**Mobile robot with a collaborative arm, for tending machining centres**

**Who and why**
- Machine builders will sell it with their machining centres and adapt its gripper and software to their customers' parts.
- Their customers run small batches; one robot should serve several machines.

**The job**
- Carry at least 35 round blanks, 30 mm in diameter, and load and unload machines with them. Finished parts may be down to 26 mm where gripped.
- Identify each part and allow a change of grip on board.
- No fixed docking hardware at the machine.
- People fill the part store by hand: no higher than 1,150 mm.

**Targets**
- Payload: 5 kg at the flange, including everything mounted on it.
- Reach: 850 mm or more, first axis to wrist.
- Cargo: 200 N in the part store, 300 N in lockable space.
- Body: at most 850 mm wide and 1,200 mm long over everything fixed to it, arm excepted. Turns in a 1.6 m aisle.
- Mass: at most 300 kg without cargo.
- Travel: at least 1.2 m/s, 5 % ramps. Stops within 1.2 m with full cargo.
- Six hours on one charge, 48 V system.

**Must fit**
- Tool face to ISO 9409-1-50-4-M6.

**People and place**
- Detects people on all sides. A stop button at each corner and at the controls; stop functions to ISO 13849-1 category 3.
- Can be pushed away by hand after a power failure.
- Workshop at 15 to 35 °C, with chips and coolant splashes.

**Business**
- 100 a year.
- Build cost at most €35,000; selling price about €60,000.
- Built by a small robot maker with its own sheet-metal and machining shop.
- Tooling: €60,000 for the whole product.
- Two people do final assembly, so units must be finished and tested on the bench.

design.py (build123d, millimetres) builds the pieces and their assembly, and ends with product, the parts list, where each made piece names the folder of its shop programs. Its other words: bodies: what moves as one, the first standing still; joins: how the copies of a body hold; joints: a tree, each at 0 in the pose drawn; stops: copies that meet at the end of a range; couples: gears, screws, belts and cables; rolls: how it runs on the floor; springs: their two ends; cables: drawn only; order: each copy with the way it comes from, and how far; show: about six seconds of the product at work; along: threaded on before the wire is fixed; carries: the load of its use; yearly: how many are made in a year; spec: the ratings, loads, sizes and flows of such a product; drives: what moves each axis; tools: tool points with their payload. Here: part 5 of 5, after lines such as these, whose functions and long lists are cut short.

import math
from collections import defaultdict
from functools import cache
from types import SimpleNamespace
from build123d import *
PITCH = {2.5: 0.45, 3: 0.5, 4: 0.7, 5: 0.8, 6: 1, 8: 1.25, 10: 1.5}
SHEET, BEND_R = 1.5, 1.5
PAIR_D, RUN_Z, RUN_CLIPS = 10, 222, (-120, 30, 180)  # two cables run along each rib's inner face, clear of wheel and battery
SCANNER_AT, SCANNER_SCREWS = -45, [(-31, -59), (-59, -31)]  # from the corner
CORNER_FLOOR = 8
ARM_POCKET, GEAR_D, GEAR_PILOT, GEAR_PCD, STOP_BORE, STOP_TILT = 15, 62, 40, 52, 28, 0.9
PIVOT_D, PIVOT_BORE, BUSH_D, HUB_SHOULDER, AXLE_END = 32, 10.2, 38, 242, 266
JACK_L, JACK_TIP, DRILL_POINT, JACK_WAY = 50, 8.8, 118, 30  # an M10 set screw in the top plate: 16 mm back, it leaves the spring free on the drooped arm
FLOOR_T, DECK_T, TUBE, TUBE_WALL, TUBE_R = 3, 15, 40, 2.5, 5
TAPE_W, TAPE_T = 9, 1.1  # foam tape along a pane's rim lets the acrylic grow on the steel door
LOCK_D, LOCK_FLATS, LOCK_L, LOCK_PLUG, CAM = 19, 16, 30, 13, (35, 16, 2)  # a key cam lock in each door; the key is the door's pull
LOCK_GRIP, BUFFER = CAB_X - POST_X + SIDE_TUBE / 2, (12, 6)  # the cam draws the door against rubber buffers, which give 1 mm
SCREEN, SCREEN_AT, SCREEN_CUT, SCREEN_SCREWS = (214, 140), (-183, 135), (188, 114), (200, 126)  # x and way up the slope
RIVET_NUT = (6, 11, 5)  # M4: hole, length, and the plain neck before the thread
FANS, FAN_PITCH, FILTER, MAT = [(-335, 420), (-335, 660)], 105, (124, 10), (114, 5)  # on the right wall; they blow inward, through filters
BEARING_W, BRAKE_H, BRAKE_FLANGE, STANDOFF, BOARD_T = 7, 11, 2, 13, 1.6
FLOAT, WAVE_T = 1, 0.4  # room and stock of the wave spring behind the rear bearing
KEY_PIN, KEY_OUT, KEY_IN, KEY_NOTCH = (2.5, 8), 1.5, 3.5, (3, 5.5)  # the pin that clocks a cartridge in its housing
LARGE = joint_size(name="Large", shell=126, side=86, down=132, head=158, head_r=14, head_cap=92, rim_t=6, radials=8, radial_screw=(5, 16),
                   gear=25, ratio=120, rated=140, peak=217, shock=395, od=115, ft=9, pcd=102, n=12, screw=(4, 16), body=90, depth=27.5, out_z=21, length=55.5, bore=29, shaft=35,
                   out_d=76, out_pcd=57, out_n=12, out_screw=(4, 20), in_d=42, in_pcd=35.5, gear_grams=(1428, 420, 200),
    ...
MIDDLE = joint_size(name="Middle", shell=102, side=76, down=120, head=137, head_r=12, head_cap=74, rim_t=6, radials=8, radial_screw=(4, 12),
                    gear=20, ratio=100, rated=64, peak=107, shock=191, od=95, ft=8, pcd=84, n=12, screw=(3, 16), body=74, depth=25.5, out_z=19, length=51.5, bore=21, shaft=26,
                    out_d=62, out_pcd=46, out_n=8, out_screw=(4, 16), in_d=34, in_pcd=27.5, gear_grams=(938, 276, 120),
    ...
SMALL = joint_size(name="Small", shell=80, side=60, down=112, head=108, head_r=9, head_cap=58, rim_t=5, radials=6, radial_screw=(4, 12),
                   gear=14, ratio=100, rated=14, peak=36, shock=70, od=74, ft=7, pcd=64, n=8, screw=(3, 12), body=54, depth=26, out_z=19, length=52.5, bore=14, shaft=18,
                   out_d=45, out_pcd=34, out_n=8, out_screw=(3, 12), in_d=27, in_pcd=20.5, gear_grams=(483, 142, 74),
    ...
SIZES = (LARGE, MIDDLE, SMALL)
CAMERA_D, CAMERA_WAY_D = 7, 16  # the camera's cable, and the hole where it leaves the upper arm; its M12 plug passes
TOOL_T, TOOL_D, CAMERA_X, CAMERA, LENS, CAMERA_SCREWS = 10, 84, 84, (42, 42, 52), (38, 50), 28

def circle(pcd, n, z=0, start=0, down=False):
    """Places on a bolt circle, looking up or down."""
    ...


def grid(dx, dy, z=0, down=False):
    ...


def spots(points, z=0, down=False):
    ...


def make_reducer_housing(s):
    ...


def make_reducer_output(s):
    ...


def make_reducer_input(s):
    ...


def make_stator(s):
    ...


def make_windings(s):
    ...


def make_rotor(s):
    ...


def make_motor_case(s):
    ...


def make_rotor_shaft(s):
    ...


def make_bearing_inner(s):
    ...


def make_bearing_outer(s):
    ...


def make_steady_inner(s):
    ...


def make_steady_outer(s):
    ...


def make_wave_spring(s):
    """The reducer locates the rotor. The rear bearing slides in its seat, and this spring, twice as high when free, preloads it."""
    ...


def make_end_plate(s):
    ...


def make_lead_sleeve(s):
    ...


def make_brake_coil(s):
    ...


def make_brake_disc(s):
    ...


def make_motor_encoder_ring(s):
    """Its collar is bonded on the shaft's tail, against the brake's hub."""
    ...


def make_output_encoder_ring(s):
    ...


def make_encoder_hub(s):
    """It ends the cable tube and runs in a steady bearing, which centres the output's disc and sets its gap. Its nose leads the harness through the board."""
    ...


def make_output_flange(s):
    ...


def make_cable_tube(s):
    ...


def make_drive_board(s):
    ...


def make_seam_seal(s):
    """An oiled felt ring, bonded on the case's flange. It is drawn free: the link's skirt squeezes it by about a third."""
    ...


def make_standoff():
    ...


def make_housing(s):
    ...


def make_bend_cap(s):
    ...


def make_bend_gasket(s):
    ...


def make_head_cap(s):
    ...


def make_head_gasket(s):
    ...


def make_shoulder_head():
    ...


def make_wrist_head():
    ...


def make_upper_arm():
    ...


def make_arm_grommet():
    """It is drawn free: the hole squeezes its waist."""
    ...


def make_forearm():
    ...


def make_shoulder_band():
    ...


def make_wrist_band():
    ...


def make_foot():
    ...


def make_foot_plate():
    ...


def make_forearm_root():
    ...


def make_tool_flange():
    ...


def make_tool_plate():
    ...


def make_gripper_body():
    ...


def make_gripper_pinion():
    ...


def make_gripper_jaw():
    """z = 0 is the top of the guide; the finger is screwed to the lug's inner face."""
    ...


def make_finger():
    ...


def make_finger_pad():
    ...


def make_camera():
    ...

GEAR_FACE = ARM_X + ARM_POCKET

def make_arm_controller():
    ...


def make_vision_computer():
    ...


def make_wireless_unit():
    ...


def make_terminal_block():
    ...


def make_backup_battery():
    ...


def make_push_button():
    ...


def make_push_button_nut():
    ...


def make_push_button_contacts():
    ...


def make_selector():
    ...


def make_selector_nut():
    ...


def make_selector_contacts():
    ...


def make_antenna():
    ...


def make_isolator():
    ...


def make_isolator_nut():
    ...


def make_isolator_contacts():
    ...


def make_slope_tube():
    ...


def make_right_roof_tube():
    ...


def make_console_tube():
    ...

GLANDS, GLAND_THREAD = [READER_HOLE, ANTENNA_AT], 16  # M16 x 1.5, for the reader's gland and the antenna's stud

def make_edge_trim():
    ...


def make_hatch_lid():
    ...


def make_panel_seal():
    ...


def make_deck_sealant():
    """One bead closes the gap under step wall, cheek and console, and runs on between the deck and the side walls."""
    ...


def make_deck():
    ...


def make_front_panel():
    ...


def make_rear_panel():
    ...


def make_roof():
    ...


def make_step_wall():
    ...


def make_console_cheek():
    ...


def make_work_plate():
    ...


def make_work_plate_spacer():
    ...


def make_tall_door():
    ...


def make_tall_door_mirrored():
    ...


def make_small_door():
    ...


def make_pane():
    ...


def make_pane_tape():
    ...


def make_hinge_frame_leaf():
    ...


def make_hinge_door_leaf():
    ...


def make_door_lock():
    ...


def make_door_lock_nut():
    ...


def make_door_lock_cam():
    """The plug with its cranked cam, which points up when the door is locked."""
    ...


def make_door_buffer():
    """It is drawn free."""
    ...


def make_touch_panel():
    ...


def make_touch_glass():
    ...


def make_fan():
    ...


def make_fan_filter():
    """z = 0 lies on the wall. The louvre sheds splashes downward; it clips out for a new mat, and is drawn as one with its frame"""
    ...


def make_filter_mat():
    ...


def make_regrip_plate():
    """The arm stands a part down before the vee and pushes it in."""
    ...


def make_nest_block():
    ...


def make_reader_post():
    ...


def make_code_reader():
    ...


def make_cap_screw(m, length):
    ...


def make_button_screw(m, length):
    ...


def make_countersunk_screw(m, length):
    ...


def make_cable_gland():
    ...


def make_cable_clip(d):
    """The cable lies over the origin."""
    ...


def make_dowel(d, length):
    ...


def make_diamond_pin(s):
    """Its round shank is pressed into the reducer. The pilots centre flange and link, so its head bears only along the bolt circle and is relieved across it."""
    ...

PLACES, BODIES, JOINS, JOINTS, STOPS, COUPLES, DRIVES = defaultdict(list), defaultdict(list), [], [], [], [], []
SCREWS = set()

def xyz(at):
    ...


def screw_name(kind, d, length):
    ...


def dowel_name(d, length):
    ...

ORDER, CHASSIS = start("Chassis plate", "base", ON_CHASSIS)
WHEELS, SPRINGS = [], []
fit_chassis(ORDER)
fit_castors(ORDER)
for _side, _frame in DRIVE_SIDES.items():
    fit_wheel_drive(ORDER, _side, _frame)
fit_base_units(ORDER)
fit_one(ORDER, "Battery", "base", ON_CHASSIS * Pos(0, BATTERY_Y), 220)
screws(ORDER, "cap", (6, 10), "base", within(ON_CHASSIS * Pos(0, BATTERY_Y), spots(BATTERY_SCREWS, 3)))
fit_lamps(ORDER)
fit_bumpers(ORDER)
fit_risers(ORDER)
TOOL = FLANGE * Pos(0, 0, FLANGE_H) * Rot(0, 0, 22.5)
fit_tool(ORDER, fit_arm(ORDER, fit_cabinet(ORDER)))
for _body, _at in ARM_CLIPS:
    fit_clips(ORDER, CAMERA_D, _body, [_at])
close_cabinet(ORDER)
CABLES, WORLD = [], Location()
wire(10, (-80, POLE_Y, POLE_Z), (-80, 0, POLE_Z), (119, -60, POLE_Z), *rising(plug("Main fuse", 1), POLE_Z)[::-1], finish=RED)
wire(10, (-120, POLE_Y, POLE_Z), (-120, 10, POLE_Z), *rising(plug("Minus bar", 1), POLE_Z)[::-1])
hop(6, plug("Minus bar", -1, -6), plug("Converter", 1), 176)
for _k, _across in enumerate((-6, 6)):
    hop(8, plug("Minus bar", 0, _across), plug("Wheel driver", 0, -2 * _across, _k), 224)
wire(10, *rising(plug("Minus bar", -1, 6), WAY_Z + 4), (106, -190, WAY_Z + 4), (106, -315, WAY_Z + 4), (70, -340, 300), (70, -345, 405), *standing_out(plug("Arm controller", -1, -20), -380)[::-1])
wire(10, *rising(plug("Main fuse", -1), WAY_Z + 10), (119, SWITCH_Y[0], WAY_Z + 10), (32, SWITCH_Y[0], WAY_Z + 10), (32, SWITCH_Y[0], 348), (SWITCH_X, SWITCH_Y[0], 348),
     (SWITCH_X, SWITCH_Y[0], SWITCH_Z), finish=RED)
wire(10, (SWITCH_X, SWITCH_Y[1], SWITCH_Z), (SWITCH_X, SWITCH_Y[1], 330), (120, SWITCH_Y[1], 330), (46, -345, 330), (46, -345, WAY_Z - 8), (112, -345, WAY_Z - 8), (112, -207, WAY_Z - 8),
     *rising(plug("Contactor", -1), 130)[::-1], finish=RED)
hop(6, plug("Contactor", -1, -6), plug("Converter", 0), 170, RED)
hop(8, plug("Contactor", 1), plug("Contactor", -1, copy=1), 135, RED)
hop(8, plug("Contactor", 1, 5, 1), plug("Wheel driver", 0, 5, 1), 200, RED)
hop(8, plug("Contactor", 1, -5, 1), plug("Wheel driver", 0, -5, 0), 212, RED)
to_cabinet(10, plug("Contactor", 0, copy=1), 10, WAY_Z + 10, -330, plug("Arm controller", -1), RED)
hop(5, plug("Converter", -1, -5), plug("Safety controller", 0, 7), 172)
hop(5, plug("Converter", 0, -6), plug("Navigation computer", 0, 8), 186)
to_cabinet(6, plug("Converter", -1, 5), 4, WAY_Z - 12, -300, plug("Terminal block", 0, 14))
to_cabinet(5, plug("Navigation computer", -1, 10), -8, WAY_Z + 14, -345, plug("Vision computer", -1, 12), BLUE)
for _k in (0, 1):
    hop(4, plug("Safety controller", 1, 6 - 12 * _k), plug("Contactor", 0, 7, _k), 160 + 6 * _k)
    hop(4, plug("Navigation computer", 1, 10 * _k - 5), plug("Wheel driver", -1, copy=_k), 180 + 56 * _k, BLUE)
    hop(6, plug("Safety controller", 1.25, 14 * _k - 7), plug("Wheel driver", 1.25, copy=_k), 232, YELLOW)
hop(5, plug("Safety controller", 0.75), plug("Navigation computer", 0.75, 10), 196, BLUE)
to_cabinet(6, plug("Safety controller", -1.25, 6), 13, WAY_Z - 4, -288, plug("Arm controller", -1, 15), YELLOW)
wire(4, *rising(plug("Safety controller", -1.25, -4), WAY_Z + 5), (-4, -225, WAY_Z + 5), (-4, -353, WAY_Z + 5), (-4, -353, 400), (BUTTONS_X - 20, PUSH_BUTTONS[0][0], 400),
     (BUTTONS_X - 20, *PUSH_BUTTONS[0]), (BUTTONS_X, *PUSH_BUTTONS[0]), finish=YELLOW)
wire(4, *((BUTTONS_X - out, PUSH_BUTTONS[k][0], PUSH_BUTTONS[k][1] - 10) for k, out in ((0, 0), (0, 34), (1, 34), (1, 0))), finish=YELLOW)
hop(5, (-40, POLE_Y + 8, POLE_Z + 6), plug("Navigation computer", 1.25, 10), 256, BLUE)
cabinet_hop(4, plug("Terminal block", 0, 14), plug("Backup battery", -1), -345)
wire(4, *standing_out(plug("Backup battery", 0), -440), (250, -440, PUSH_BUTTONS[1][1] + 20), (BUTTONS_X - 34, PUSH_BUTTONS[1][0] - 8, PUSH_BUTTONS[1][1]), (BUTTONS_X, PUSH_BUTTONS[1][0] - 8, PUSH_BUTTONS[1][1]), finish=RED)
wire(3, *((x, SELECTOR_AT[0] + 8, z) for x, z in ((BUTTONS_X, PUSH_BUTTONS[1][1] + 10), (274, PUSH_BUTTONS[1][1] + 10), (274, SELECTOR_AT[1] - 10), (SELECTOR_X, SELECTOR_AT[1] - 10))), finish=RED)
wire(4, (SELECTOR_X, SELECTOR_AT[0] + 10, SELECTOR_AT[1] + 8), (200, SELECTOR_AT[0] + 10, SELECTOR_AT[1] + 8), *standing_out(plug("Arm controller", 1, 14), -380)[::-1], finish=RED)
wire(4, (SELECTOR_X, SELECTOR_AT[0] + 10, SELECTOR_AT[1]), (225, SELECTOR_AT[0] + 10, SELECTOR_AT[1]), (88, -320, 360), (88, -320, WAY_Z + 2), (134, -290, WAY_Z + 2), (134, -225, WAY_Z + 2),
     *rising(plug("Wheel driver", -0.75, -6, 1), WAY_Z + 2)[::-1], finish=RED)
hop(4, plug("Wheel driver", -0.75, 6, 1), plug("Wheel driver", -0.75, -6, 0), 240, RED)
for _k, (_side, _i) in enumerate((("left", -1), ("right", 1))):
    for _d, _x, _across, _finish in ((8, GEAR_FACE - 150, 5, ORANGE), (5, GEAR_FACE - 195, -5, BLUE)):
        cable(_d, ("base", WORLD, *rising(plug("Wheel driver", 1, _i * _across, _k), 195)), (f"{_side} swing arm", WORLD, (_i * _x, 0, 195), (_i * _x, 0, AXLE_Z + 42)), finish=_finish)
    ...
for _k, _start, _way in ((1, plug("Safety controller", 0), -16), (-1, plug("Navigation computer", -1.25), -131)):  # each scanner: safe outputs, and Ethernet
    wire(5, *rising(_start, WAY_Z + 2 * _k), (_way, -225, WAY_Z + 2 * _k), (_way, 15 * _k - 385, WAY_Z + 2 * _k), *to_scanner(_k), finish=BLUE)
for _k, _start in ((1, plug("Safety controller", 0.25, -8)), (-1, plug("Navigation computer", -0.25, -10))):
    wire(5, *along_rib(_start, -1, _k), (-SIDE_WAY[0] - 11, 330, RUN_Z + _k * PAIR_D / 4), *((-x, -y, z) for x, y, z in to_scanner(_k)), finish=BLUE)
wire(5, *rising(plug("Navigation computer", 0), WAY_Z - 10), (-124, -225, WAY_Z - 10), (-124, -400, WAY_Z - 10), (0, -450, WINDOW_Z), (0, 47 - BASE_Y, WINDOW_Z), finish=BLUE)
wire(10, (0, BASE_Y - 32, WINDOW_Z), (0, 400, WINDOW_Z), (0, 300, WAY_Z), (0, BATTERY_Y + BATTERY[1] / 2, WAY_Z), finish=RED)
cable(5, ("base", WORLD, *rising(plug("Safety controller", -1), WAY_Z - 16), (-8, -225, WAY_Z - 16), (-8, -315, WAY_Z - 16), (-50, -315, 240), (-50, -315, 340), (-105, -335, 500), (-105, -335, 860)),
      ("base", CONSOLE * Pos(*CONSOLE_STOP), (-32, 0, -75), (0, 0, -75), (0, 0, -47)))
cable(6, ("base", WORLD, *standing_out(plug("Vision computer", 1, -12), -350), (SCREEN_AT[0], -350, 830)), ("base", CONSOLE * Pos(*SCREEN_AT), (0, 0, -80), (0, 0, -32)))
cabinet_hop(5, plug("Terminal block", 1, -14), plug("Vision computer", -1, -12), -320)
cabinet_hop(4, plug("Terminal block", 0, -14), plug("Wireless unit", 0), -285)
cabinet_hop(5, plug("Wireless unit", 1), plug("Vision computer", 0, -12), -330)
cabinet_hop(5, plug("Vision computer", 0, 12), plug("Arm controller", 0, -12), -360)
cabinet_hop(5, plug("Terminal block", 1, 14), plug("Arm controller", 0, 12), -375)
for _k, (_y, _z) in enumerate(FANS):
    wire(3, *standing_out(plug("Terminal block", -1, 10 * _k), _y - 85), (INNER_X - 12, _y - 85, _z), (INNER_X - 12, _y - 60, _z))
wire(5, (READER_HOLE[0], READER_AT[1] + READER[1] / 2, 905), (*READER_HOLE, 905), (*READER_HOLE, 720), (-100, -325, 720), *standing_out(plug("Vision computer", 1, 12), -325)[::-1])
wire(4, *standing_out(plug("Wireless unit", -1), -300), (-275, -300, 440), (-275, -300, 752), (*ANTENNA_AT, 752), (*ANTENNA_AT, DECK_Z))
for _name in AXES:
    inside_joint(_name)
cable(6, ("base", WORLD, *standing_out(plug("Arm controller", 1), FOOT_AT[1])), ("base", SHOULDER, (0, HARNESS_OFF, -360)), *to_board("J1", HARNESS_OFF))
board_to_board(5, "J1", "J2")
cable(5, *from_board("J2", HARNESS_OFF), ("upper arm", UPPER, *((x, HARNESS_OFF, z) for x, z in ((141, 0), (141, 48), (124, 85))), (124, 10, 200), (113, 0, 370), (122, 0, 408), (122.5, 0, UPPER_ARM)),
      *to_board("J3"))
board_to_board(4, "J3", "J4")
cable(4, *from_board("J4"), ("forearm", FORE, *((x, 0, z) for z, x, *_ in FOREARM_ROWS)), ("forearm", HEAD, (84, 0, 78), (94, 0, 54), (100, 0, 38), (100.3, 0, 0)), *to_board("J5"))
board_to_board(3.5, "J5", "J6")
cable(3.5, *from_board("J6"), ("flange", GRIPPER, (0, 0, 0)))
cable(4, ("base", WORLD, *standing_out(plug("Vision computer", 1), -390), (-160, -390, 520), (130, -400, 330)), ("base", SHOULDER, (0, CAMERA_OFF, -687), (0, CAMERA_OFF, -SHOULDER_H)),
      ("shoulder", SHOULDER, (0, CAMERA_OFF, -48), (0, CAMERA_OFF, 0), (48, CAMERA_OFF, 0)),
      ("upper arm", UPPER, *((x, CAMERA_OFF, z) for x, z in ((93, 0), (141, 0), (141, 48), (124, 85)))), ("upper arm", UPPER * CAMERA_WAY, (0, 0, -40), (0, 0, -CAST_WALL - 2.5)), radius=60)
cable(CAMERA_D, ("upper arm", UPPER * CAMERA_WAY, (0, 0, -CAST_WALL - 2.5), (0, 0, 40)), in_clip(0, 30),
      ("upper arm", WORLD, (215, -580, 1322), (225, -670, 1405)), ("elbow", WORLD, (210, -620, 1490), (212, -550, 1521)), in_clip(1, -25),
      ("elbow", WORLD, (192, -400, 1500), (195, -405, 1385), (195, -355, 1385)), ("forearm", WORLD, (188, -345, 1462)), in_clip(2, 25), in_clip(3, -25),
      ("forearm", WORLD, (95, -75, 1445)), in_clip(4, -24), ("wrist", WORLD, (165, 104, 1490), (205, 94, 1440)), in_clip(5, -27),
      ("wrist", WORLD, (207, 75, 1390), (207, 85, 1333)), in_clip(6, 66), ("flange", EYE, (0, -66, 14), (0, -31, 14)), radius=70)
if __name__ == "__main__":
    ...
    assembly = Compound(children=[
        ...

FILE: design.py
        *[at * make_right_roof_tube() for at in PLACES["Right roof tube"]],  # Right roof tube
        *[at * make_console_tube() for at in PLACES["Console tube"]],  # Console tube
        *[at * make_slope_tube() for at in PLACES["Slope tube"]],  # Slope tube
        *[at * make_roof() for at in PLACES["Roof"]],  # Roof
        *[at * make_console_cheek() for at in PLACES["Console cheek"]],  # Console cheek
        *[at * make_step_wall() for at in PLACES["Step wall"]],  # Step wall
        *[at * make_edge_trim() for at in PLACES["Edge trim"]],  # Edge trim
        *[at * make_cap_screw(8, 35) for at in PLACES["Cap screw M8x35"]],  # Cap screw M8x35
        *[at * make_touch_panel() for at in PLACES["Touch panel"]],  # Touch panel
        *[at * make_touch_glass() for at in PLACES["Touch glass"]],  # Touch glass
        *[at * make_button_screw(3, 6) for at in PLACES["Button screw M3x6"]],  # Button screw M3x6
        *[at * make_deck() for at in PLACES["Deck"]],  # Deck
        *[at * make_panel_seal() for at in PLACES["Panel seal"]],  # Panel seal
        *[at * make_deck_sealant() for at in PLACES["Deck sealant"]],  # Deck sealant
        *[at * make_cap_screw(8, 16) for at in PLACES["Cap screw M8x16"]],  # Cap screw M8x16
        *[at * make_cable_gland() for at in PLACES["Cable gland"]],  # Cable gland
        *[at * make_antenna() for at in PLACES["Antenna"]],  # Antenna
        *[at * make_reader_post() for at in PLACES["Reader post"]],  # Reader post
        *[at * make_cap_screw(6, 25) for at in PLACES["Cap screw M6x25"]],  # Cap screw M6x25
        *[at * make_code_reader() for at in PLACES["Code reader"]],  # Code reader
        *[at * make_fan() for at in PLACES["Fan"]],  # Fan
        *[at * make_fan_filter() for at in PLACES["Fan filter"]],  # Fan filter
        *[at * make_filter_mat() for at in PLACES["Filter mat"]],  # Filter mat
        *[at * make_button_screw(4, 20) for at in PLACES["Button screw M4x20"]],  # Button screw M4x20
        *[at * make_button_screw(4, 16) for at in PLACES["Button screw M4x16"]],  # Button screw M4x16
        *[at * make_arm_controller() for at in PLACES["Arm controller"]],  # Arm controller
        *[at * make_vision_computer() for at in PLACES["Vision computer"]],  # Vision computer
        *[at * make_wireless_unit() for at in PLACES["Wireless unit"]],  # Wireless unit
        *[at * make_terminal_block() for at in PLACES["Terminal block"]],  # Terminal block
        *[at * make_backup_battery() for at in PLACES["Backup battery"]],  # Backup battery
        *[at * make_work_plate() for at in PLACES["Work plate"]],  # Work plate
        *[at * make_work_plate_spacer() for at in PLACES["Work plate spacer"]],  # Work plate spacer
        *[at * make_hatch_lid() for at in PLACES["Hatch lid"]],  # Hatch lid
        *[at * make_door_lock() for at in PLACES["Door lock"]],  # Door lock
        *[at * make_door_lock_nut() for at in PLACES["Door lock nut"]],  # Door lock nut
        *[at * make_door_lock_cam() for at in PLACES["Door lock cam"]],  # Door lock cam
        *[at * make_door_buffer() for at in PLACES["Door buffer"]],  # Door buffer
        *[at * make_button_screw(4, 12) for at in PLACES["Button screw M4x12"]],  # Button screw M4x12
        *[at * make_small_door() for at in PLACES["Small door"]],  # Small door
        *[at * make_hinge_frame_leaf() for at in PLACES["Hinge frame leaf"]],  # Hinge frame leaf
        *[at * make_hinge_door_leaf() for at in PLACES["Hinge door leaf"]],  # Hinge door leaf
        *[at * make_countersunk_screw(4, 8) for at in PLACES["Countersunk screw M4x8"]],  # Countersunk screw M4x8
        *[at * make_countersunk_screw(4, 16) for at in PLACES["Countersunk screw M4x16"]],  # Countersunk screw M4x16
        *[at * make_tall_door_mirrored() for at in PLACES["Tall door mirrored"]],  # Tall door mirrored
        *[at * make_pane_tape() for at in PLACES["Pane tape"]],  # Pane tape
        *[at * make_pane() for at in PLACES["Pane"]],  # Pane
        *[at * make_tall_door() for at in PLACES["Tall door"]],  # Tall door
        *[at * make_dowel(6, 24) for at in PLACES["Dowel 6x24"]],  # Dowel 6x24
        *[at * make_foot_plate() for at in PLACES["Foot plate"]],  # Foot plate
        *[at * make_cap_screw(8, 30) for at in PLACES["Cap screw M8x30"]],  # Cap screw M8x30
        *[at * make_housing(LARGE) for at in PLACES["Large housing"]],  # Large housing
        *[at * make_reducer_housing(LARGE) for at in PLACES["Large reducer"]],  # Large reducer
        *[at * make_reducer_output(LARGE) for at in PLACES["Large reducer output"]],  # Large reducer output
        *[at * make_reducer_input(LARGE) for at in PLACES["Large reducer input"]],  # Large reducer input
        *[at * make_rotor_shaft(LARGE) for at in PLACES["Large rotor shaft"]],  # Large rotor shaft
        *[at * make_rotor(LARGE) for at in PLACES["Large rotor"]],  # Large rotor
        *[at * make_cap_screw(3, 8) for at in PLACES["Cap screw M3x8"]],  # Cap screw M3x8
        *[at * make_motor_case(LARGE) for at in PLACES["Large motor case"]],  # Large motor case
        *[at * make_stator(LARGE) for at in PLACES["Large stator"]],  # Large stator
        *[at * make_windings(LARGE) for at in PLACES["Large windings"]],  # Large windings
        *[at * make_dowel(*KEY_PIN) for at in PLACES["Dowel 2.5x8"]],  # Dowel 2.5x8
        *[at * make_cap_screw(4, 16) for at in PLACES["Cap screw M4x16"]],  # Cap screw M4x16
        *[at * make_bearing_inner(LARGE) for at in PLACES["Large bearing inner ring"]],  # Large bearing inner ring
        *[at * make_bearing_outer(LARGE) for at in PLACES["Large bearing outer ring"]],  # Large bearing outer ring
        *[at * make_wave_spring(LARGE) for at in PLACES["Large wave spring"]],  # Large wave spring
        *[at * make_end_plate(LARGE) for at in PLACES["Large end plate"]],  # Large end plate
        *[at * make_lead_sleeve(LARGE) for at in PLACES["Large lead sleeve"]],  # Large lead sleeve
        *[at * make_brake_coil(LARGE) for at in PLACES["Large brake"]],  # Large brake
        *[at * make_brake_disc(LARGE) for at in PLACES["Large brake disc"]],  # Large brake disc
        *[at * make_cap_screw(2.5, 12) for at in PLACES["Cap screw M2.5x12"]],  # Cap screw M2.5x12
        *[at * make_standoff() for at in PLACES["Standoff"]],  # Standoff
        *[at * make_motor_encoder_ring(LARGE) for at in PLACES["Large motor encoder ring"]],  # Large motor encoder ring
        *[at * make_diamond_pin(LARGE) for at in PLACES["Dowel 5x20"]],  # Dowel 5x20
        *[at * make_output_flange(LARGE) for at in PLACES["Large output flange"]],  # Large output flange
        *[at * make_cable_tube(LARGE) for at in PLACES["Large cable tube"]],  # Large cable tube
        *[at * make_encoder_hub(LARGE) for at in PLACES["Large encoder hub"]],  # Large encoder hub
        *[at * make_steady_inner(LARGE) for at in PLACES["Large steady inner ring"]],  # Large steady inner ring
        *[at * make_steady_outer(LARGE) for at in PLACES["Large steady outer ring"]],  # Large steady outer ring
        *[at * make_output_encoder_ring(LARGE) for at in PLACES["Large output encoder ring"]],  # Large output encoder ring
        *[at * make_drive_board(LARGE) for at in PLACES["Large drive board"]],  # Large drive board
        *[at * make_cap_screw(2.5, 5) for at in PLACES["Cap screw M2.5x5"]],  # Cap screw M2.5x5
        *[at * make_seam_seal(LARGE) for at in PLACES["Large seam seal"]],  # Large seam seal
        *[at * make_countersunk_screw(5, 16) for at in PLACES["Countersunk screw M5x16"]],  # Countersunk screw M5x16
        *[at * make_bend_cap(LARGE) for at in PLACES["Large bend cap"]],  # Large bend cap
        *[at * make_bend_gasket(LARGE) for at in PLACES["Large bend gasket"]],  # Large bend gasket
        *[at * make_cap_screw(3, 10) for at in PLACES["Cap screw M3x10"]],  # Cap screw M3x10
        *[at * make_foot() for at in PLACES["Foot"]],  # Foot
        *[at * make_shoulder_head() for at in PLACES["Shoulder head"]],  # Shoulder head
        *[at * make_head_cap(LARGE) for at in PLACES["Large head cap"]],  # Large head cap
        *[at * make_head_gasket(LARGE) for at in PLACES["Large head gasket"]],  # Large head gasket
        *[at * make_button_screw(3, 8) for at in PLACES["Button screw M3x8"]],  # Button screw M3x8
        *[at * make_housing(MIDDLE) for at in PLACES["Middle housing"]],  # Middle housing
        *[at * make_reducer_housing(MIDDLE) for at in PLACES["Middle reducer"]],  # Middle reducer
        *[at * make_reducer_output(MIDDLE) for at in PLACES["Middle reducer output"]],  # Middle reducer output
        *[at * make_reducer_input(MIDDLE) for at in PLACES["Middle reducer input"]],  # Middle reducer input
        *[at * make_rotor_shaft(MIDDLE) for at in PLACES["Middle rotor shaft"]],  # Middle rotor shaft
        *[at * make_rotor(MIDDLE) for at in PLACES["Middle rotor"]],  # Middle rotor
        *[at * make_motor_case(MIDDLE) for at in PLACES["Middle motor case"]],  # Middle motor case
        *[at * make_stator(MIDDLE) for at in PLACES["Middle stator"]],  # Middle stator
        *[at * make_windings(MIDDLE) for at in PLACES["Middle windings"]],  # Middle windings
        *[at * make_cap_screw(3, 16) for at in PLACES["Cap screw M3x16"]],  # Cap screw M3x16
        *[at * make_bearing_inner(MIDDLE) for at in PLACES["Middle bearing inner ring"]],  # Middle bearing inner ring
        *[at * make_bearing_outer(MIDDLE) for at in PLACES["Middle bearing outer ring"]],  # Middle bearing outer ring
        *[at * make_wave_spring(MIDDLE) for at in PLACES["Middle wave spring"]],  # Middle wave spring
        *[at * make_end_plate(MIDDLE) for at in PLACES["Middle end plate"]],  # Middle end plate
        *[at * make_lead_sleeve(MIDDLE) for at in PLACES["Middle lead sleeve"]],  # Middle lead sleeve
        *[at * make_brake_coil(MIDDLE) for at in PLACES["Middle brake"]],  # Middle brake
        *[at * make_brake_disc(MIDDLE) for at in PLACES["Middle brake disc"]],  # Middle brake disc
        *[at * make_motor_encoder_ring(MIDDLE) for at in PLACES["Middle motor encoder ring"]],  # Middle motor encoder ring
        *[at * make_diamond_pin(MIDDLE) for at in PLACES["Dowel 5x16"]],  # Dowel 5x16
        *[at * make_output_flange(MIDDLE) for at in PLACES["Middle output flange"]],  # Middle output flange
        *[at * make_cable_tube(MIDDLE) for at in PLACES["Middle cable tube"]],  # Middle cable tube
        *[at * make_encoder_hub(MIDDLE) for at in PLACES["Middle encoder hub"]],  # Middle encoder hub
        *[at * make_steady_inner(MIDDLE) for at in PLACES["Middle steady inner ring"]],  # Middle steady inner ring
        *[at * make_steady_outer(MIDDLE) for at in PLACES["Middle steady outer ring"]],  # Middle steady outer ring
        *[at * make_output_encoder_ring(MIDDLE) for at in PLACES["Middle output encoder ring"]],  # Middle output encoder ring
        *[at * make_drive_board(MIDDLE) for at in PLACES["Middle drive board"]],  # Middle drive board
        *[at * make_seam_seal(MIDDLE) for at in PLACES["Middle seam seal"]],  # Middle seam seal
        *[at * make_countersunk_screw(4, 12) for at in PLACES["Countersunk screw M4x12"]],  # Countersunk screw M4x12
        *[at * make_bend_cap(MIDDLE) for at in PLACES["Middle bend cap"]],  # Middle bend cap
        *[at * make_bend_gasket(MIDDLE) for at in PLACES["Middle bend gasket"]],  # Middle bend gasket
        *[at * make_forearm_root() for at in PLACES["Forearm root"]],  # Forearm root
        *[at * make_upper_arm() for at in PLACES["Upper arm"]],  # Upper arm
        *[at * make_arm_grommet() for at in PLACES["Arm grommet"]],  # Arm grommet
        *[at * make_head_cap(MIDDLE) for at in PLACES["Middle head cap"]],  # Middle head cap
        *[at * make_head_gasket(MIDDLE) for at in PLACES["Middle head gasket"]],  # Middle head gasket
        *[at * make_shoulder_band() for at in PLACES["Shoulder band"]],  # Shoulder band
        *[at * make_forearm() for at in PLACES["Forearm"]],  # Forearm

        *[at * make_housing(SMALL) for at in PLACES["Small housing"]],  # Small housing
        *[at * make_reducer_housing(SMALL) for at in PLACES["Small reducer"]],  # Small reducer
        *[at * make_reducer_output(SMALL) for at in PLACES["Small reducer output"]],  # Small reducer output
        *[at * make_reducer_input(SMALL) for at in PLACES["Small reducer input"]],  # Small reducer input
        *[at * make_rotor_shaft(SMALL) for at in PLACES["Small rotor shaft"]],  # Small rotor shaft
        *[at * make_rotor(SMALL) for at in PLACES["Small rotor"]],  # Small rotor
        *[at * make_motor_case(SMALL) for at in PLACES["Small motor case"]],  # Small motor case
        *[at * make_stator(SMALL) for at in PLACES["Small stator"]],  # Small stator
        *[at * make_windings(SMALL) for at in PLACES["Small windings"]],  # Small windings
        *[at * make_cap_screw(3, 12) for at in PLACES["Cap screw M3x12"]],  # Cap screw M3x12
        *[at * make_bearing_inner(SMALL) for at in PLACES["Small bearing inner ring"]],  # Small bearing inner ring
        *[at * make_bearing_outer(SMALL) for at in PLACES["Small bearing outer ring"]],  # Small bearing outer ring
        *[at * make_wave_spring(SMALL) for at in PLACES["Small wave spring"]],  # Small wave spring
        *[at * make_end_plate(SMALL) for at in PLACES["Small end plate"]],  # Small end plate
        *[at * make_lead_sleeve(SMALL) for at in PLACES["Small lead sleeve"]],  # Small lead sleeve
        *[at * make_brake_coil(SMALL) for at in PLACES["Small brake"]],  # Small brake
        *[at * make_brake_disc(SMALL) for at in PLACES["Small brake disc"]],  # Small brake disc
        *[at * make_motor_encoder_ring(SMALL) for at in PLACES["Small motor encoder ring"]],  # Small motor encoder ring
        *[at * make_diamond_pin(SMALL) for at in PLACES["Dowel 4x12"]],  # Dowel 4x12
        *[at * make_output_flange(SMALL) for at in PLACES["Small output flange"]],  # Small output flange
        *[at * make_cable_tube(SMALL) for at in PLACES["Small cable tube"]],  # Small cable tube
        *[at * make_encoder_hub(SMALL) for at in PLACES["Small encoder hub"]],  # Small encoder hub
        *[at * make_steady_inner(SMALL) for at in PLACES["Small steady inner ring"]],  # Small steady inner ring
        *[at * make_steady_outer(SMALL) for at in PLACES["Small steady outer ring"]],  # Small steady outer ring
        *[at * make_output_encoder_ring(SMALL) for at in PLACES["Small output encoder ring"]],  # Small output encoder ring
        *[at * make_drive_board(SMALL) for at in PLACES["Small drive board"]],  # Small drive board
        *[at * make_seam_seal(SMALL) for at in PLACES["Small seam seal"]],  # Small seam seal
        *[at * make_bend_cap(SMALL) for at in PLACES["Small bend cap"]],  # Small bend cap
        *[at * make_bend_gasket(SMALL) for at in PLACES["Small bend gasket"]],  # Small bend gasket
        *[at * make_wrist_head() for at in PLACES["Wrist head"]],  # Wrist head
        *[at * make_head_cap(SMALL) for at in PLACES["Small head cap"]],  # Small head cap
        *[at * make_head_gasket(SMALL) for at in PLACES["Small head gasket"]],  # Small head gasket
        *[at * make_tool_flange() for at in PLACES["Tool flange"]],  # Tool flange
        *[at * make_wrist_band() for at in PLACES["Wrist band"]],  # Wrist band
        *[at * make_dowel(6, 16) for at in PLACES["Dowel 6x16"]],  # Dowel 6x16
        *[at * make_tool_plate() for at in PLACES["Tool plate"]],  # Tool plate
        *[at * make_camera() for at in PLACES["Camera"]],  # Camera
        *[at * make_countersunk_screw(6, 20) for at in PLACES["Countersunk screw M6x20"]],  # Countersunk screw M6x20
        *[at * make_gripper_body() for at in PLACES["Gripper"]],  # Gripper
        *[at * make_gripper_jaw() for at in PLACES["Gripper jaw"]],  # Gripper jaw
        *[at * make_gripper_pinion() for at in PLACES["Gripper pinion"]],  # Gripper pinion
        *[at * make_cap_screw(4, 12) for at in PLACES["Cap screw M4x12"]],  # Cap screw M4x12
        *[at * make_finger() for at in PLACES["Finger"]],  # Finger
        *[at * make_finger_pad() for at in PLACES["Finger pad"]],  # Finger pad
        *[at * make_cable_clip(CAMERA_D) for at in PLACES["Cable clip 7"]],  # Cable clip 7
        *[at * make_regrip_plate() for at in PLACES["Regrip plate"]],  # Regrip plate
        *[at * make_countersunk_screw(5, 20) for at in PLACES["Countersunk screw M5x20"]],  # Countersunk screw M5x20
        *[at * make_nest_block() for at in PLACES["Nest block"]],  # Nest block
        *[at * make_countersunk_screw(5, 35) for at in PLACES["Countersunk screw M5x35"]],  # Countersunk screw M5x35
        *[at * make_front_panel() for at in PLACES["Front panel"]],  # Front panel
        *[at * make_rear_panel() for at in PLACES["Rear panel"]],  # Rear panel
        *[at * make_isolator() for at in PLACES["Isolator"]],  # Isolator
        *[at * make_isolator_nut() for at in PLACES["Isolator nut"]],  # Isolator nut
        *[at * make_isolator_contacts() for at in PLACES["Isolator contacts"]],  # Isolator contacts
        *[at * make_push_button() for at in PLACES["Push button"]],  # Push button
        *[at * make_push_button_nut() for at in PLACES["Push button nut"]],  # Push button nut
        *[at * make_push_button_contacts() for at in PLACES["Push button contacts"]],  # Push button contacts
        *[at * make_selector() for at in PLACES["Selector"]],  # Selector
        *[at * make_selector_nut() for at in PLACES["Selector nut"]],  # Selector nut
        *[at * make_selector_contacts() for at in PLACES["Selector contacts"]],  # Selector contacts
    ])

# ---------------------------------------------------------------- product
STEEL, SHEET_STEEL, ALUMINIUM, CASTING = "mild steel S235", "steel DC01", "aluminium 6061-T6", "aluminium A356"
WHITE, SILVER, BLACK, GREY = "#f3f3f1 paint", "#cfd2d6 paint", "#1b1c1e paint", "#55585c paint"
MADE = [
    (STEEL, GREY, ["Chassis plate", "Top plate", "Rib", "Bulkhead", "Castor column", "Castor pad"]),
    (STEEL, WHITE, ["Cabinet floor", "Short post", "Short hinge post", "Tall post", "Tall hinge post", "Panel rail", "Deck rail", "Roof rail", "Short rail", "Long rail", "Deck side rail",
                    "Slope tube", "Left roof tube", "Right roof tube", "Console tube"]),
    (SHEET_STEEL, WHITE, ["Shelf", "Backplate", "Left wall", "Right wall", "Roof", "Step wall", "Console cheek", "Front panel", "Rear panel", "Hatch lid", "Small door", "Tall door", "Tall door mirrored"]),
    (SHEET_STEEL, SILVER, ["End cover", "Side panel", "Bumper"]),
    (SHEET_STEEL, BLACK, ["Shoulder rail", "Sill"]),
    (STEEL, "zinc steel", ["Hub washer"]),
    ("steel C45", "blackened steel", ["Pivot pin", *(f"{s.name} rotor shaft" for s in SIZES), "Spring seat"]),
    ("spring steel", "zinc steel", ["Wheel spring"]),
    (ALUMINIUM, "aluminium", ["Swing arm", "Foot plate", "Finger", "Tool flange", "Tool plate",
                              *(f"{s.name} {piece}" for s in SIZES for piece in ("motor case", "end plate", "output flange", "cable tube", "encoder hub"))]),
    (ALUMINIUM, BLACK, ["Riser", "Side riser", "Reader post"]),
    (ALUMINIUM, WHITE, ["Deck", "Foot", "Forearm root"]),
    (CASTING, WHITE, ["Shoulder head", "Upper arm", "Forearm", "Wrist head", *(f"{s.name} housing" for s in SIZES)]),
    ("ABS", "#1b1c1e plastic", ["Lower corner", "Upper corner", "Upper corner mirrored"]),
    ("PA12", BLACK, [f"{s.name} {piece}" for s in SIZES for piece in ("bend cap", "head cap")]),
    ("PA12", "#8e9296 paint", ["Window bezel"]),
    ("acetal (POM)", "#26272a plastic", ["Work plate", "Regrip plate", "Nest block"]),
    ("acrylic", "#23262b plastic", ["Pane"]),
    ("rubber NBR", "black rubber", ["Shoulder band", "Wrist band", "Finger pad"]),
    ("foam", "black rubber", [f"{s.name} {piece} gasket" for s in SIZES for piece in ("bend", "head")]),
    ("felt", "#3a3c40 plastic", [f"{s.name} seam seal" for s in SIZES]),
    ("FR4", "green plastic", [f"{s.name} drive board" for s in SIZES]),
    (SHEET_STEEL, BLACK, ["Lamp bracket"]),
    ("steel C45", "blackened steel", ["Work plate spacer"]),
]
PIECES = {name: {"folder": name.lower().replace(" ", "_"), "material": material, "finish": finish} for material, finish, names in MADE for name in names}
STANDARDS = {"cap": "ISO4762 M", "button": "ISO7380 M", "countersunk": "ISO10642 M", "tapping": "TAPPING "}
PIECES.update({screw_name(kind, d, length): {"bought": f"{STANDARDS[kind]}{d}x{length}", **({"finish": "zinc steel"} if kind == "button" and d == 4 else {})} for kind, d, length in sorted(SCREWS)})
PIECES.update({name: {"bought": sold} for name, sold in (("Clinch nut", "CLINCH M4"), ("Threaded insert", "INSERT M4x4"), ("Cable gland", "GLAND M16"), ("Pivot nut", "ISO7040 M10"), ("Dowel 6x24", "ISO2338 6x24"), ("Dowel 6x16", "ISO2338 6x16"), ("Dowel 2.5x8", "ISO2338 2.5x8"),
                                                        ("Jack screw", f"ISO4026 M10x{JACK_L}"), ("Jack nut", "ISO4035 M10"), ("Door buffer", "FOOT {}x{}".format(*BUFFER)))})


def threads(places, d, depth, male=False, pitch=None):
    """Threads of a bought unit, running down from each place."""
    return [{"male": male, "d": d, "pitch": pitch or PITCH[d], "from": xyz(at), "to": xyz(at * Pos(0, 0, -depth))} for at in places]


def buy(sold, *parts):
    """parts: (name, material, finish, grams) and the threads, if it has any."""
    for name, material, finish, grams, *tapped_holes in parts:
        PIECES[name] = {"bought": sold, "material": material, "finish": finish, "grams": grams, **({"threads": sum(tapped_holes, [])} if tapped_holes else {})}


DARK, LIGHT = "#202124 plastic", "#c9ccd0 plastic"
for _s in SIZES:
    _n, _m = _s.name, _s.out_screw[0]
    buy(f"strain wave reducer, high-torque hollow unit {_s.gear}, {_s.ratio} to 1, {_s.rated} N m average, {_s.peak} N m peak, {_s.shock} N m momentary, bore {_s.bore}",
        (f"{_n} reducer", "steel", "steel", _s.gear_grams[0]),
        (f"{_n} reducer output", "steel", "steel", _s.gear_grams[1], threads(circle(_s.out_pcd, _s.out_n, _s.out_z), _m, 1.5 * _m)),
        (f"{_n} reducer input", "steel", "steel", _s.gear_grams[2], threads(circle(_s.in_pcd, 6, -_s.input_end, down=True), 3, 4.5)))
    buy(f"frameless servo motor kit 48 V, stator {_s.stator_d} x {_s.stack}, rotor bore {_s.rotor_bore}, {_s.torque} N m", (f"{_n} stator", "steel", "steel", _s.motor_grams[0]),
        (f"{_n} windings", "copper", "copper", _s.motor_grams[1]), (f"{_n} rotor", "steel", "blackened steel", _s.motor_grams[2]))
    buy(f"silicone insulating bush, bore {_s.lead_d - 2}, wall 1", (f"{_n} lead sleeve", "silicone", LIGHT, 0.15))
    buy(f"sealed deep groove ball bearing {_s.bearing_d} x {_s.bearing_od} x {BEARING_W}, {_s.bearing_kn} kN",
        *((f"{_n} bearing {part} ring", "steel", "steel", _s.bearing_grams / 2) for part in ("inner", "outer")))
    buy(f"spring-applied holding brake 24 V 6 W, {_s.brake} N m, bore {_s.bearing_d}", (f"{_n} brake", "steel", "blackened steel", _s.brake_grams[0]), (f"{_n} brake disc", "steel", "steel", _s.brake_grams[1]))
    buy("sealed deep groove ball bearing {} x {} x {}, {} kN".format(*_s.steady, _s.steady_kn), *((f"{_n} steady {part} ring", "steel", "steel", _s.steady_grams / 2) for part in ("inner", "outer")))
    buy(f"bearing preload wave spring for a {_s.bearing_od} bore, {2 * FLOAT} high when free, {_s.bearing_d} N at {FLOAT}", (f"{_n} wave spring", "spring steel", "steel", round(0.015 * _s.bearing_od, 1)))
    for _piece, (_, _od, _, _pairs, _pole), _bore, _grams in (("motor", _s.motor_disc, _s.bearing_d, 0.45), ("output", _s.output_disc, _s.nose[1], 0.25)):
        buy(f"axial magnetic nonius encoder disc {_od}, {_pairs} and {_pairs - 1} pole pairs of {_pole} mm poles, on a steel carrier, bore {_bore}",
            (f"{_n} {_piece} encoder ring", "steel", "blackened steel", round(_grams * _od)))
    buy("hardened diamond dowel pin {} x {}, round shank m6, head g6, steel".format(*_s.dowel), (dowel_name(*_s.dowel), "hardened steel, 60 HRC", "ground steel", round(0.005 * _s.dowel[0] ** 2 * _s.dowel[1], 1)))
buy("male-female hexagon standoff M2.5 x 13 + 6, 5 across flats, brass",
    ("Standoff", "brass", "brass", 2.4, threads([Pos(0, 0, -0.675)], 2.5, 5.325, male=True), threads([Pos(0, 0, STANDOFF)], 2.5, 5)))
buy("slotted shoulder screw DIN 923 M4 x 2", ("Shoulder screw", "steel", "zinc steel", 1.8, threads([Pos(0, 0, -1)], 4, 4, male=True)))
buy("blind rivet nut M4 x 11, small countersunk head, knurled, steel", ("Rivet nut", "steel", "zinc steel", 1.3, threads([Pos(0, 0, -RIVET_NUT[2])], 4, RIVET_NUT[1] - RIVET_NUT[2])))
buy("rubber grommet for a 50 mm hole, 50 x 44, 6 mm panel", ("Grommet", "rubber", "black rubber", 8))
buy("NBR sealing grommet for a 16 mm hole, 7 mm cable, 4.5 mm wall", ("Arm grommet", "rubber NBR", "black rubber", 2.5))
for _d, _grams in ((CAMERA_D, 0.7), (PAIR_D, 0.85)):
    PIECES[f"Cable clip {_d}"] = {"bought": f"nylon P-clip {_d} mm, 10 wide, M4, black", "material": "PA6", "finish": DARK, "grams": _grams, "flexible": True}
buy("polyurethane joint sealant, white, oil resistant", ("Deck sealant", "polyurethane sealant", "#f3f3f1 plastic", 12))
buy("closed-cell NBR foam tape 4 x 2, white, self-adhesive, cut to length", ("Panel seal", "foam", "#f3f3f1 plastic", 1))
buy(f"double-sided acrylic foam tape {TAPE_W} x {TAPE_T}, black, cut to length", ("Pane tape", "foam", "black rubber", 8))
buy("rubber edge trim for a 3 mm panel, cut to length", ("Edge trim", "rubber", "black rubber", 20))
buy("swivel castor 80 x 32 with antistatic polyurethane tread, 10 megohm at most to EN 12527, holes 80 x 60, 150 kg",
    ("Castor plate", "steel", "zinc steel", 295), ("Castor fork", "steel", "zinc steel", 320), ("Castor wheel", "polyurethane", "#3a3c40 plastic", 150))
buy("drive wheel 200 x 45, polyurethane 92 Shore A cast on an aluminium centre, bore 16 H7 with keyway, 300 kg",
    ("Wheel hub", "aluminium", "aluminium", 1490), ("Wheel tread", "polyurethane", "#3a3c40 plastic", 370))
buy("servo gear motor 48 V 400 W with hand-release brake, safety encoder and 15 to 1 planetary gearbox",
    ("Wheel motor", "aluminium", BLACK, 2700, threads(circle(GEAR_PCD, 4, GEAR_FACE, start=45), 5, 12)), ("Wheel motor shaft", "steel", "steel", 130, threads([Pos(0, 0, AXLE_END)], 5, 13)))
buy("parallel key DIN 6885 B 5 x 5 x 20", ("Wheel key", "steel", "steel", 4))
buy(f"oil-filled bronze collar bush {PIVOT_D} x {BUSH_D} x 25", ("Pivot bush", "bronze", "bronze", 62))
buy("LiFePO4 battery 48 V 40 Ah with management board, charge gauge, CAN, protection, thermistors and a fused, switched charge port", ("Battery", "steel", "#2d4f86 paint", 22000))
for _name, _sold, _grams in (("Wheel driver", "servo driver 48 V 12 A, 30 A peak, safe torque off, safe brake output, 24 V brake release input that works without its supply, encoder output, CAN", 520),
                             ("Navigation computer", "fanless navigation computer 24 V 35 W, five Ethernet ports, two CAN ports", 1300),
                             ("Safety controller", "safety controller 24 V, category 3, 20 inputs, 2 encoder inputs, 8 safe outputs, Ethernet", 350), ("Converter", "DC converter 48 V to 24 V 15 A", 620),
                             ("Contactor", "DC contactor 80 A, coil 24 V, mirror contact", 380), ("Main fuse", "bolt-down fuse 80 V 63 A in its holder", 110),
                             ("Minus bar", "insulated busbar 150 A with cover", 120),
                             ("Arm controller", "robot arm controller 48 V DC, bus limited to 15 A, brake chopper, CAN FD, safety inputs, safety relay output", 5200),
                             ("Vision computer", "fanless vision computer 24 V 40 W", 1900),
                             ("Wireless unit", "industrial wireless client 24 V 5 W with antenna socket", 260), ("Terminal block", "fused distribution terminal block 48 V and 24 V", 240),
                             ("Backup battery", "DC backup battery 24 V 1.5 Ah LiFePO4 with charger, protection, thermistor and a 3 A fused output", 650)):
    buy(_sold, (_name, "aluminium", "#7d8187 paint", _grams))
buy("dome antenna 2.4 and 5 GHz on an M16 stud, with its coaxial lead", ("Antenna", "plastic", DARK, 70, threads([Location()], GLAND_THREAD, DECK_T, male=True, pitch=1.5)))
buy("safety laser scanner 24 V 4 W, 275 degrees, switched fields, scan data by Ethernet", ("Scanner", "plastic", DARK, 290, threads(spots(SCANNER_SCREWS, CORNER_FLOOR, down=True), 4, 8)))
buy("depth camera 24 V 4 W, flange mount", ("Obstacle camera", "plastic", "#eceef0 plastic", 210))
buy("docking contact block, 2 poles, 60 V 30 A", ("Charging contacts", "brass", "brass", 260))
buy("blue LED strip 24 V 9 W in a silicone sleeve", ("Light strip", "silicone", "#18c4f0 plastic", 60))
buy("blue LED warning spot 24 V 3 W, narrow flat beam", ("Spot lamp", "plastic", DARK, 35))
buy("low mushroom emergency stop switch 22 mm, two NC contacts", ("Stop button", "plastic", DARK, 14, threads([Pos(0, 0, -0.5)], 22, 12.5, male=True, pitch=1.5)),
    ("Stop button head", "plastic", "#c8141c plastic", 9), ("Stop button nut", "plastic", DARK, 4, threads([Pos(0, 0, -SHEET)], 22, 6, pitch=1.5)), ("Stop contacts", "plastic", DARK, 28))
buy("flush push button 22 mm, two NO contacts", ("Push button", "plastic", "#2457a6 plastic", 14, threads([Pos(0, 0, -0.5)], 22, 12.5, male=True, pitch=1.5)),
    ("Push button nut", "plastic", DARK, 4, threads([Pos(0, 0, -SHEET)], 22, 6, pitch=1.5)), ("Push button contacts", "plastic", DARK, 28))
buy("battery isolator switch 22 mm, 60 V 63 A", ("Isolator", "plastic", DARK, 25, threads([Pos(0, 0, -0.5)], 22, 12.5, male=True, pitch=1.5)),
    ("Isolator nut", "plastic", DARK, 4, threads([Pos(0, 0, -SHEET)], 22, 6, pitch=1.5)), ("Isolator contacts", "plastic", LIGHT, 150))
buy("rotary selector switch 22 mm, one pole, eight positions, 24 V 5 A", ("Selector", "plastic", DARK, 18, threads([Pos(0, 0, -0.5)], 22, 12.5, male=True, pitch=1.5)),
    ("Selector nut", "plastic", DARK, 4, threads([Pos(0, 0, -SHEET)], 22, 6, pitch=1.5)), ("Selector contacts", "plastic", DARK, 55))
buy("surface hinge 42 x 48, die-cast zinc", ("Hinge frame leaf", "zinc", BLACK, 36), ("Hinge door leaf", "zinc", BLACK, 28))
buy("cam lock 19 x 30 with a flat white head, cranked cam 35, quarter turn, keyed alike", ("Door lock", "zinc", WHITE, 26, threads([Location()], LOCK_D, LOCK_L, male=True, pitch=1)),
    ("Door lock nut", "steel", "zinc steel", 3, threads([Pos(0, 0, -SHEET)], LOCK_D, 3, pitch=1)), ("Door lock cam", "zinc", WHITE, 35))
buy("touch panel 10 inch, 24 V 8 W", ("Touch panel", "plastic", "#45484d plastic", 720, threads(grid(*SCREEN_SCREWS, down=True), 3, 5)), ("Touch glass", "glass", "#15171c plastic", 80))
buy("cabinet fan 120 x 25, 24 V 4 W, with finger guard and threaded inserts", ("Fan", "plastic", DARK, 160, threads(grid(FAN_PITCH, FAN_PITCH, down=True), 4, 12)))
buy("cabinet filter 120, IP54, with a clip-in louvre and a G3 mat", ("Fan filter", "ABS", LIGHT, 60), ("Filter mat", "felt", LIGHT, 3))
buy("code reader 24 V 3 W on an M6 stud", ("Code reader", "aluminium", BLACK, 140, threads([Location()], 6, 10, male=True)))
buy("servo actuator with rack set, parallel gripper 48 V 20 W, 100 N, with holding brake", ("Gripper", "aluminium", "aluminium", 380), ("Gripper jaw", "steel", "steel", 24),
    ("Gripper pinion", "steel", "steel", 2))
buy("industrial camera with lens, 24 V 4 W", ("Camera", "aluminium", BLACK, 260, threads(grid(CAMERA_SCREWS, CAMERA_SCREWS, down=True), 3, 7)))

product = {
    "name": "Machine-tending mobile manipulator",
    "yearly": 100,
    "pieces": PIECES,
    "bodies": dict(BODIES),
    "joins": JOINS,
    "joints": JOINTS,
    "stops": STOPS,
    "couples": COUPLES,
    "drives": DRIVES,
    "tools": [{"on": "Tool flange-1", "at": xyz(TOOL), "payload_kg": 5}],
    "rolls": {"along": [0, -1, 0], "wheels": WHEELS},
    "springs": SPRINGS,
    "carries": [{"on": ["Work plate-1"], "newtons": 200}, {"on": ["Shelf-1"], "newtons": 150}, {"on": ["Shelf-2"], "newtons": 150}],
    # Supply: battery 48 V 40 Ah, 80 A peak -> main fuse 63 A -> isolator -> converter, and -> two contactors in series -> drive rail.
    # Return: converter, wheel drivers and arm controller each have a lead to the minus bar, and that to the battery. The frame carries no current.
    # Static charge leaves the frame by the castors' screws and their antistatic treads.
    # Charge: the docking contacts are dead until the battery's board has heard the charger. That board reports charge, current, cell voltages
    #   and temperatures by CAN to the navigation computer, which sends the robot to its dock in time.
    # Drive rail 48 V: two wheel drivers (12 A, 30 A peak each) on 8 mm cables, and the arm controller (15 A) on 10 mm ones.
    # Control rail 24 V 15 A from the converter: safety controller, navigation and vision computers, wireless unit, touch panel, scanners, cameras,
    #   code reader, two fans, two light strips, two spot lamps and the backup battery's charger. Their supply pairs run in the cables drawn to them
    # Release rail 24 V 3 A: backup battery -> release button, while it is held -> selector (off, wheels, J1 to J6) -> the chosen brakes.
    #   It needs neither the main battery nor the contactors, and the button's second contact keeps the drives off.
    #   Each joint has a wire of its own, which feeds the coil through a diode and switches a second transistor, so it works on a dead board too.
    #   A released link must be held. The wheel brakes also have hand levers under the hatch.
    # Wheel motors: phases and brake on one cable, the encoder on another, each from its own driver.
    # Arm: one harness runs from board to board through all six cable tubes to the gripper: 48 V and its return, the SAFE line, the release wires
    #   and a CAN FD pair, which the controller and the gripper terminate. All bus wires are 0.75 mm2 (18 AWG), one to a Micro-Fit terminal:
    #   two a pole on J1 to J4 (2 x 2 in, 1 x 4 out), and one a pole on the wrist (1 x 2 in, 2 x 1 out), behind J4's 8 A fuse. The terminals go into their shells after threading.
    #   Each board's inlet fuse (15, 8 or 7 A) guards the board and the next length. It drives its motor (11.5, 8 or 4.7 A), measures all three
    #   phase currents both ways, pulses its 24 V brake, and reads both nonius discs with the sensors on its underside.
    #   It keeps the output's turn count in FRAM: brakes hold the joints while it is off, and both encoders must agree with the record at the start.
    #   The harness is loose wires, which take up the joints' twist, in a braided sleeve against chafing; it is drawn as one cable
    #   J1 speeds up and stops at 300 degrees a second squared at most, which stays under the 160 N m of yaw that the parked wheels hold.
    #   The controller limits parts to 2 kg, and the arm's tipping moment to two thirds of what holds the body.
    # Stop: five two-channel buttons, the reset button and both scanners go to the safety controller, each on its own cable. It reads the wheels' speed from their drivers
    #   and switches the scanners' fields by it and for docking. On a trip it has the wheel drivers and the arm controller brake by motor.
    #   The wheels follow a ramp of 1.2 m/s2, which they hold with full cargo down to a friction of 0.36: 1.25 s and 0.94 m from full speed, and the fields are set for that.
    #   After 1.4 s, during which the fields stay as they were, it drops both drivers' safe torque off and safe brake inputs, and the arm controller's relay opens the SAFE line,
    #   48 V that alone feeds the joints' gate drivers, and their brakes in work. A stop button then drops the contactors too.
    # Both scanners also send their scans to the navigation computer. The wireless unit's antenna stands on the deck.
    # The wrist camera has a cable of its own to the vision computer. While it is on, the controller
    #   keeps J4 and J6 within half a turn each way; the ranges are those of the bare arm
    "cables": CABLES,
    "order": ORDER,
    "show": [
        {"move": {"roll": 350}, "seconds": 1},
        {"move": {"J1": -95, "J2": 20, "J3": -20}, "seconds": 1.2},
        {"move": {"J2": 62, "J3": -50, "J4": 20, "J5": -12, "J6": 90}, "seconds": 1},
        {"move": {"gripper": 230}, "seconds": 0.4},
        {"move": {"J2": 15, "J3": -20, "J4": 0, "J5": 5}, "seconds": 0.8},
        {"move": {"J1": 12.1, "J2": 27, "J3": -20.5, "J5": -6.5, "J6": 0}, "seconds": 1.1},
        {"move": {"J2": 28.3, "J3": -12.3, "J5": -16}, "seconds": 0.4},
        {"move": {"gripper": 0}, "seconds": 0.4},
    ],
    "spec": {"grams": 250000, "volts": 48, "run_hours": 6,
             "mates": [["Tool flange-1", "PCD 50"]]},
}
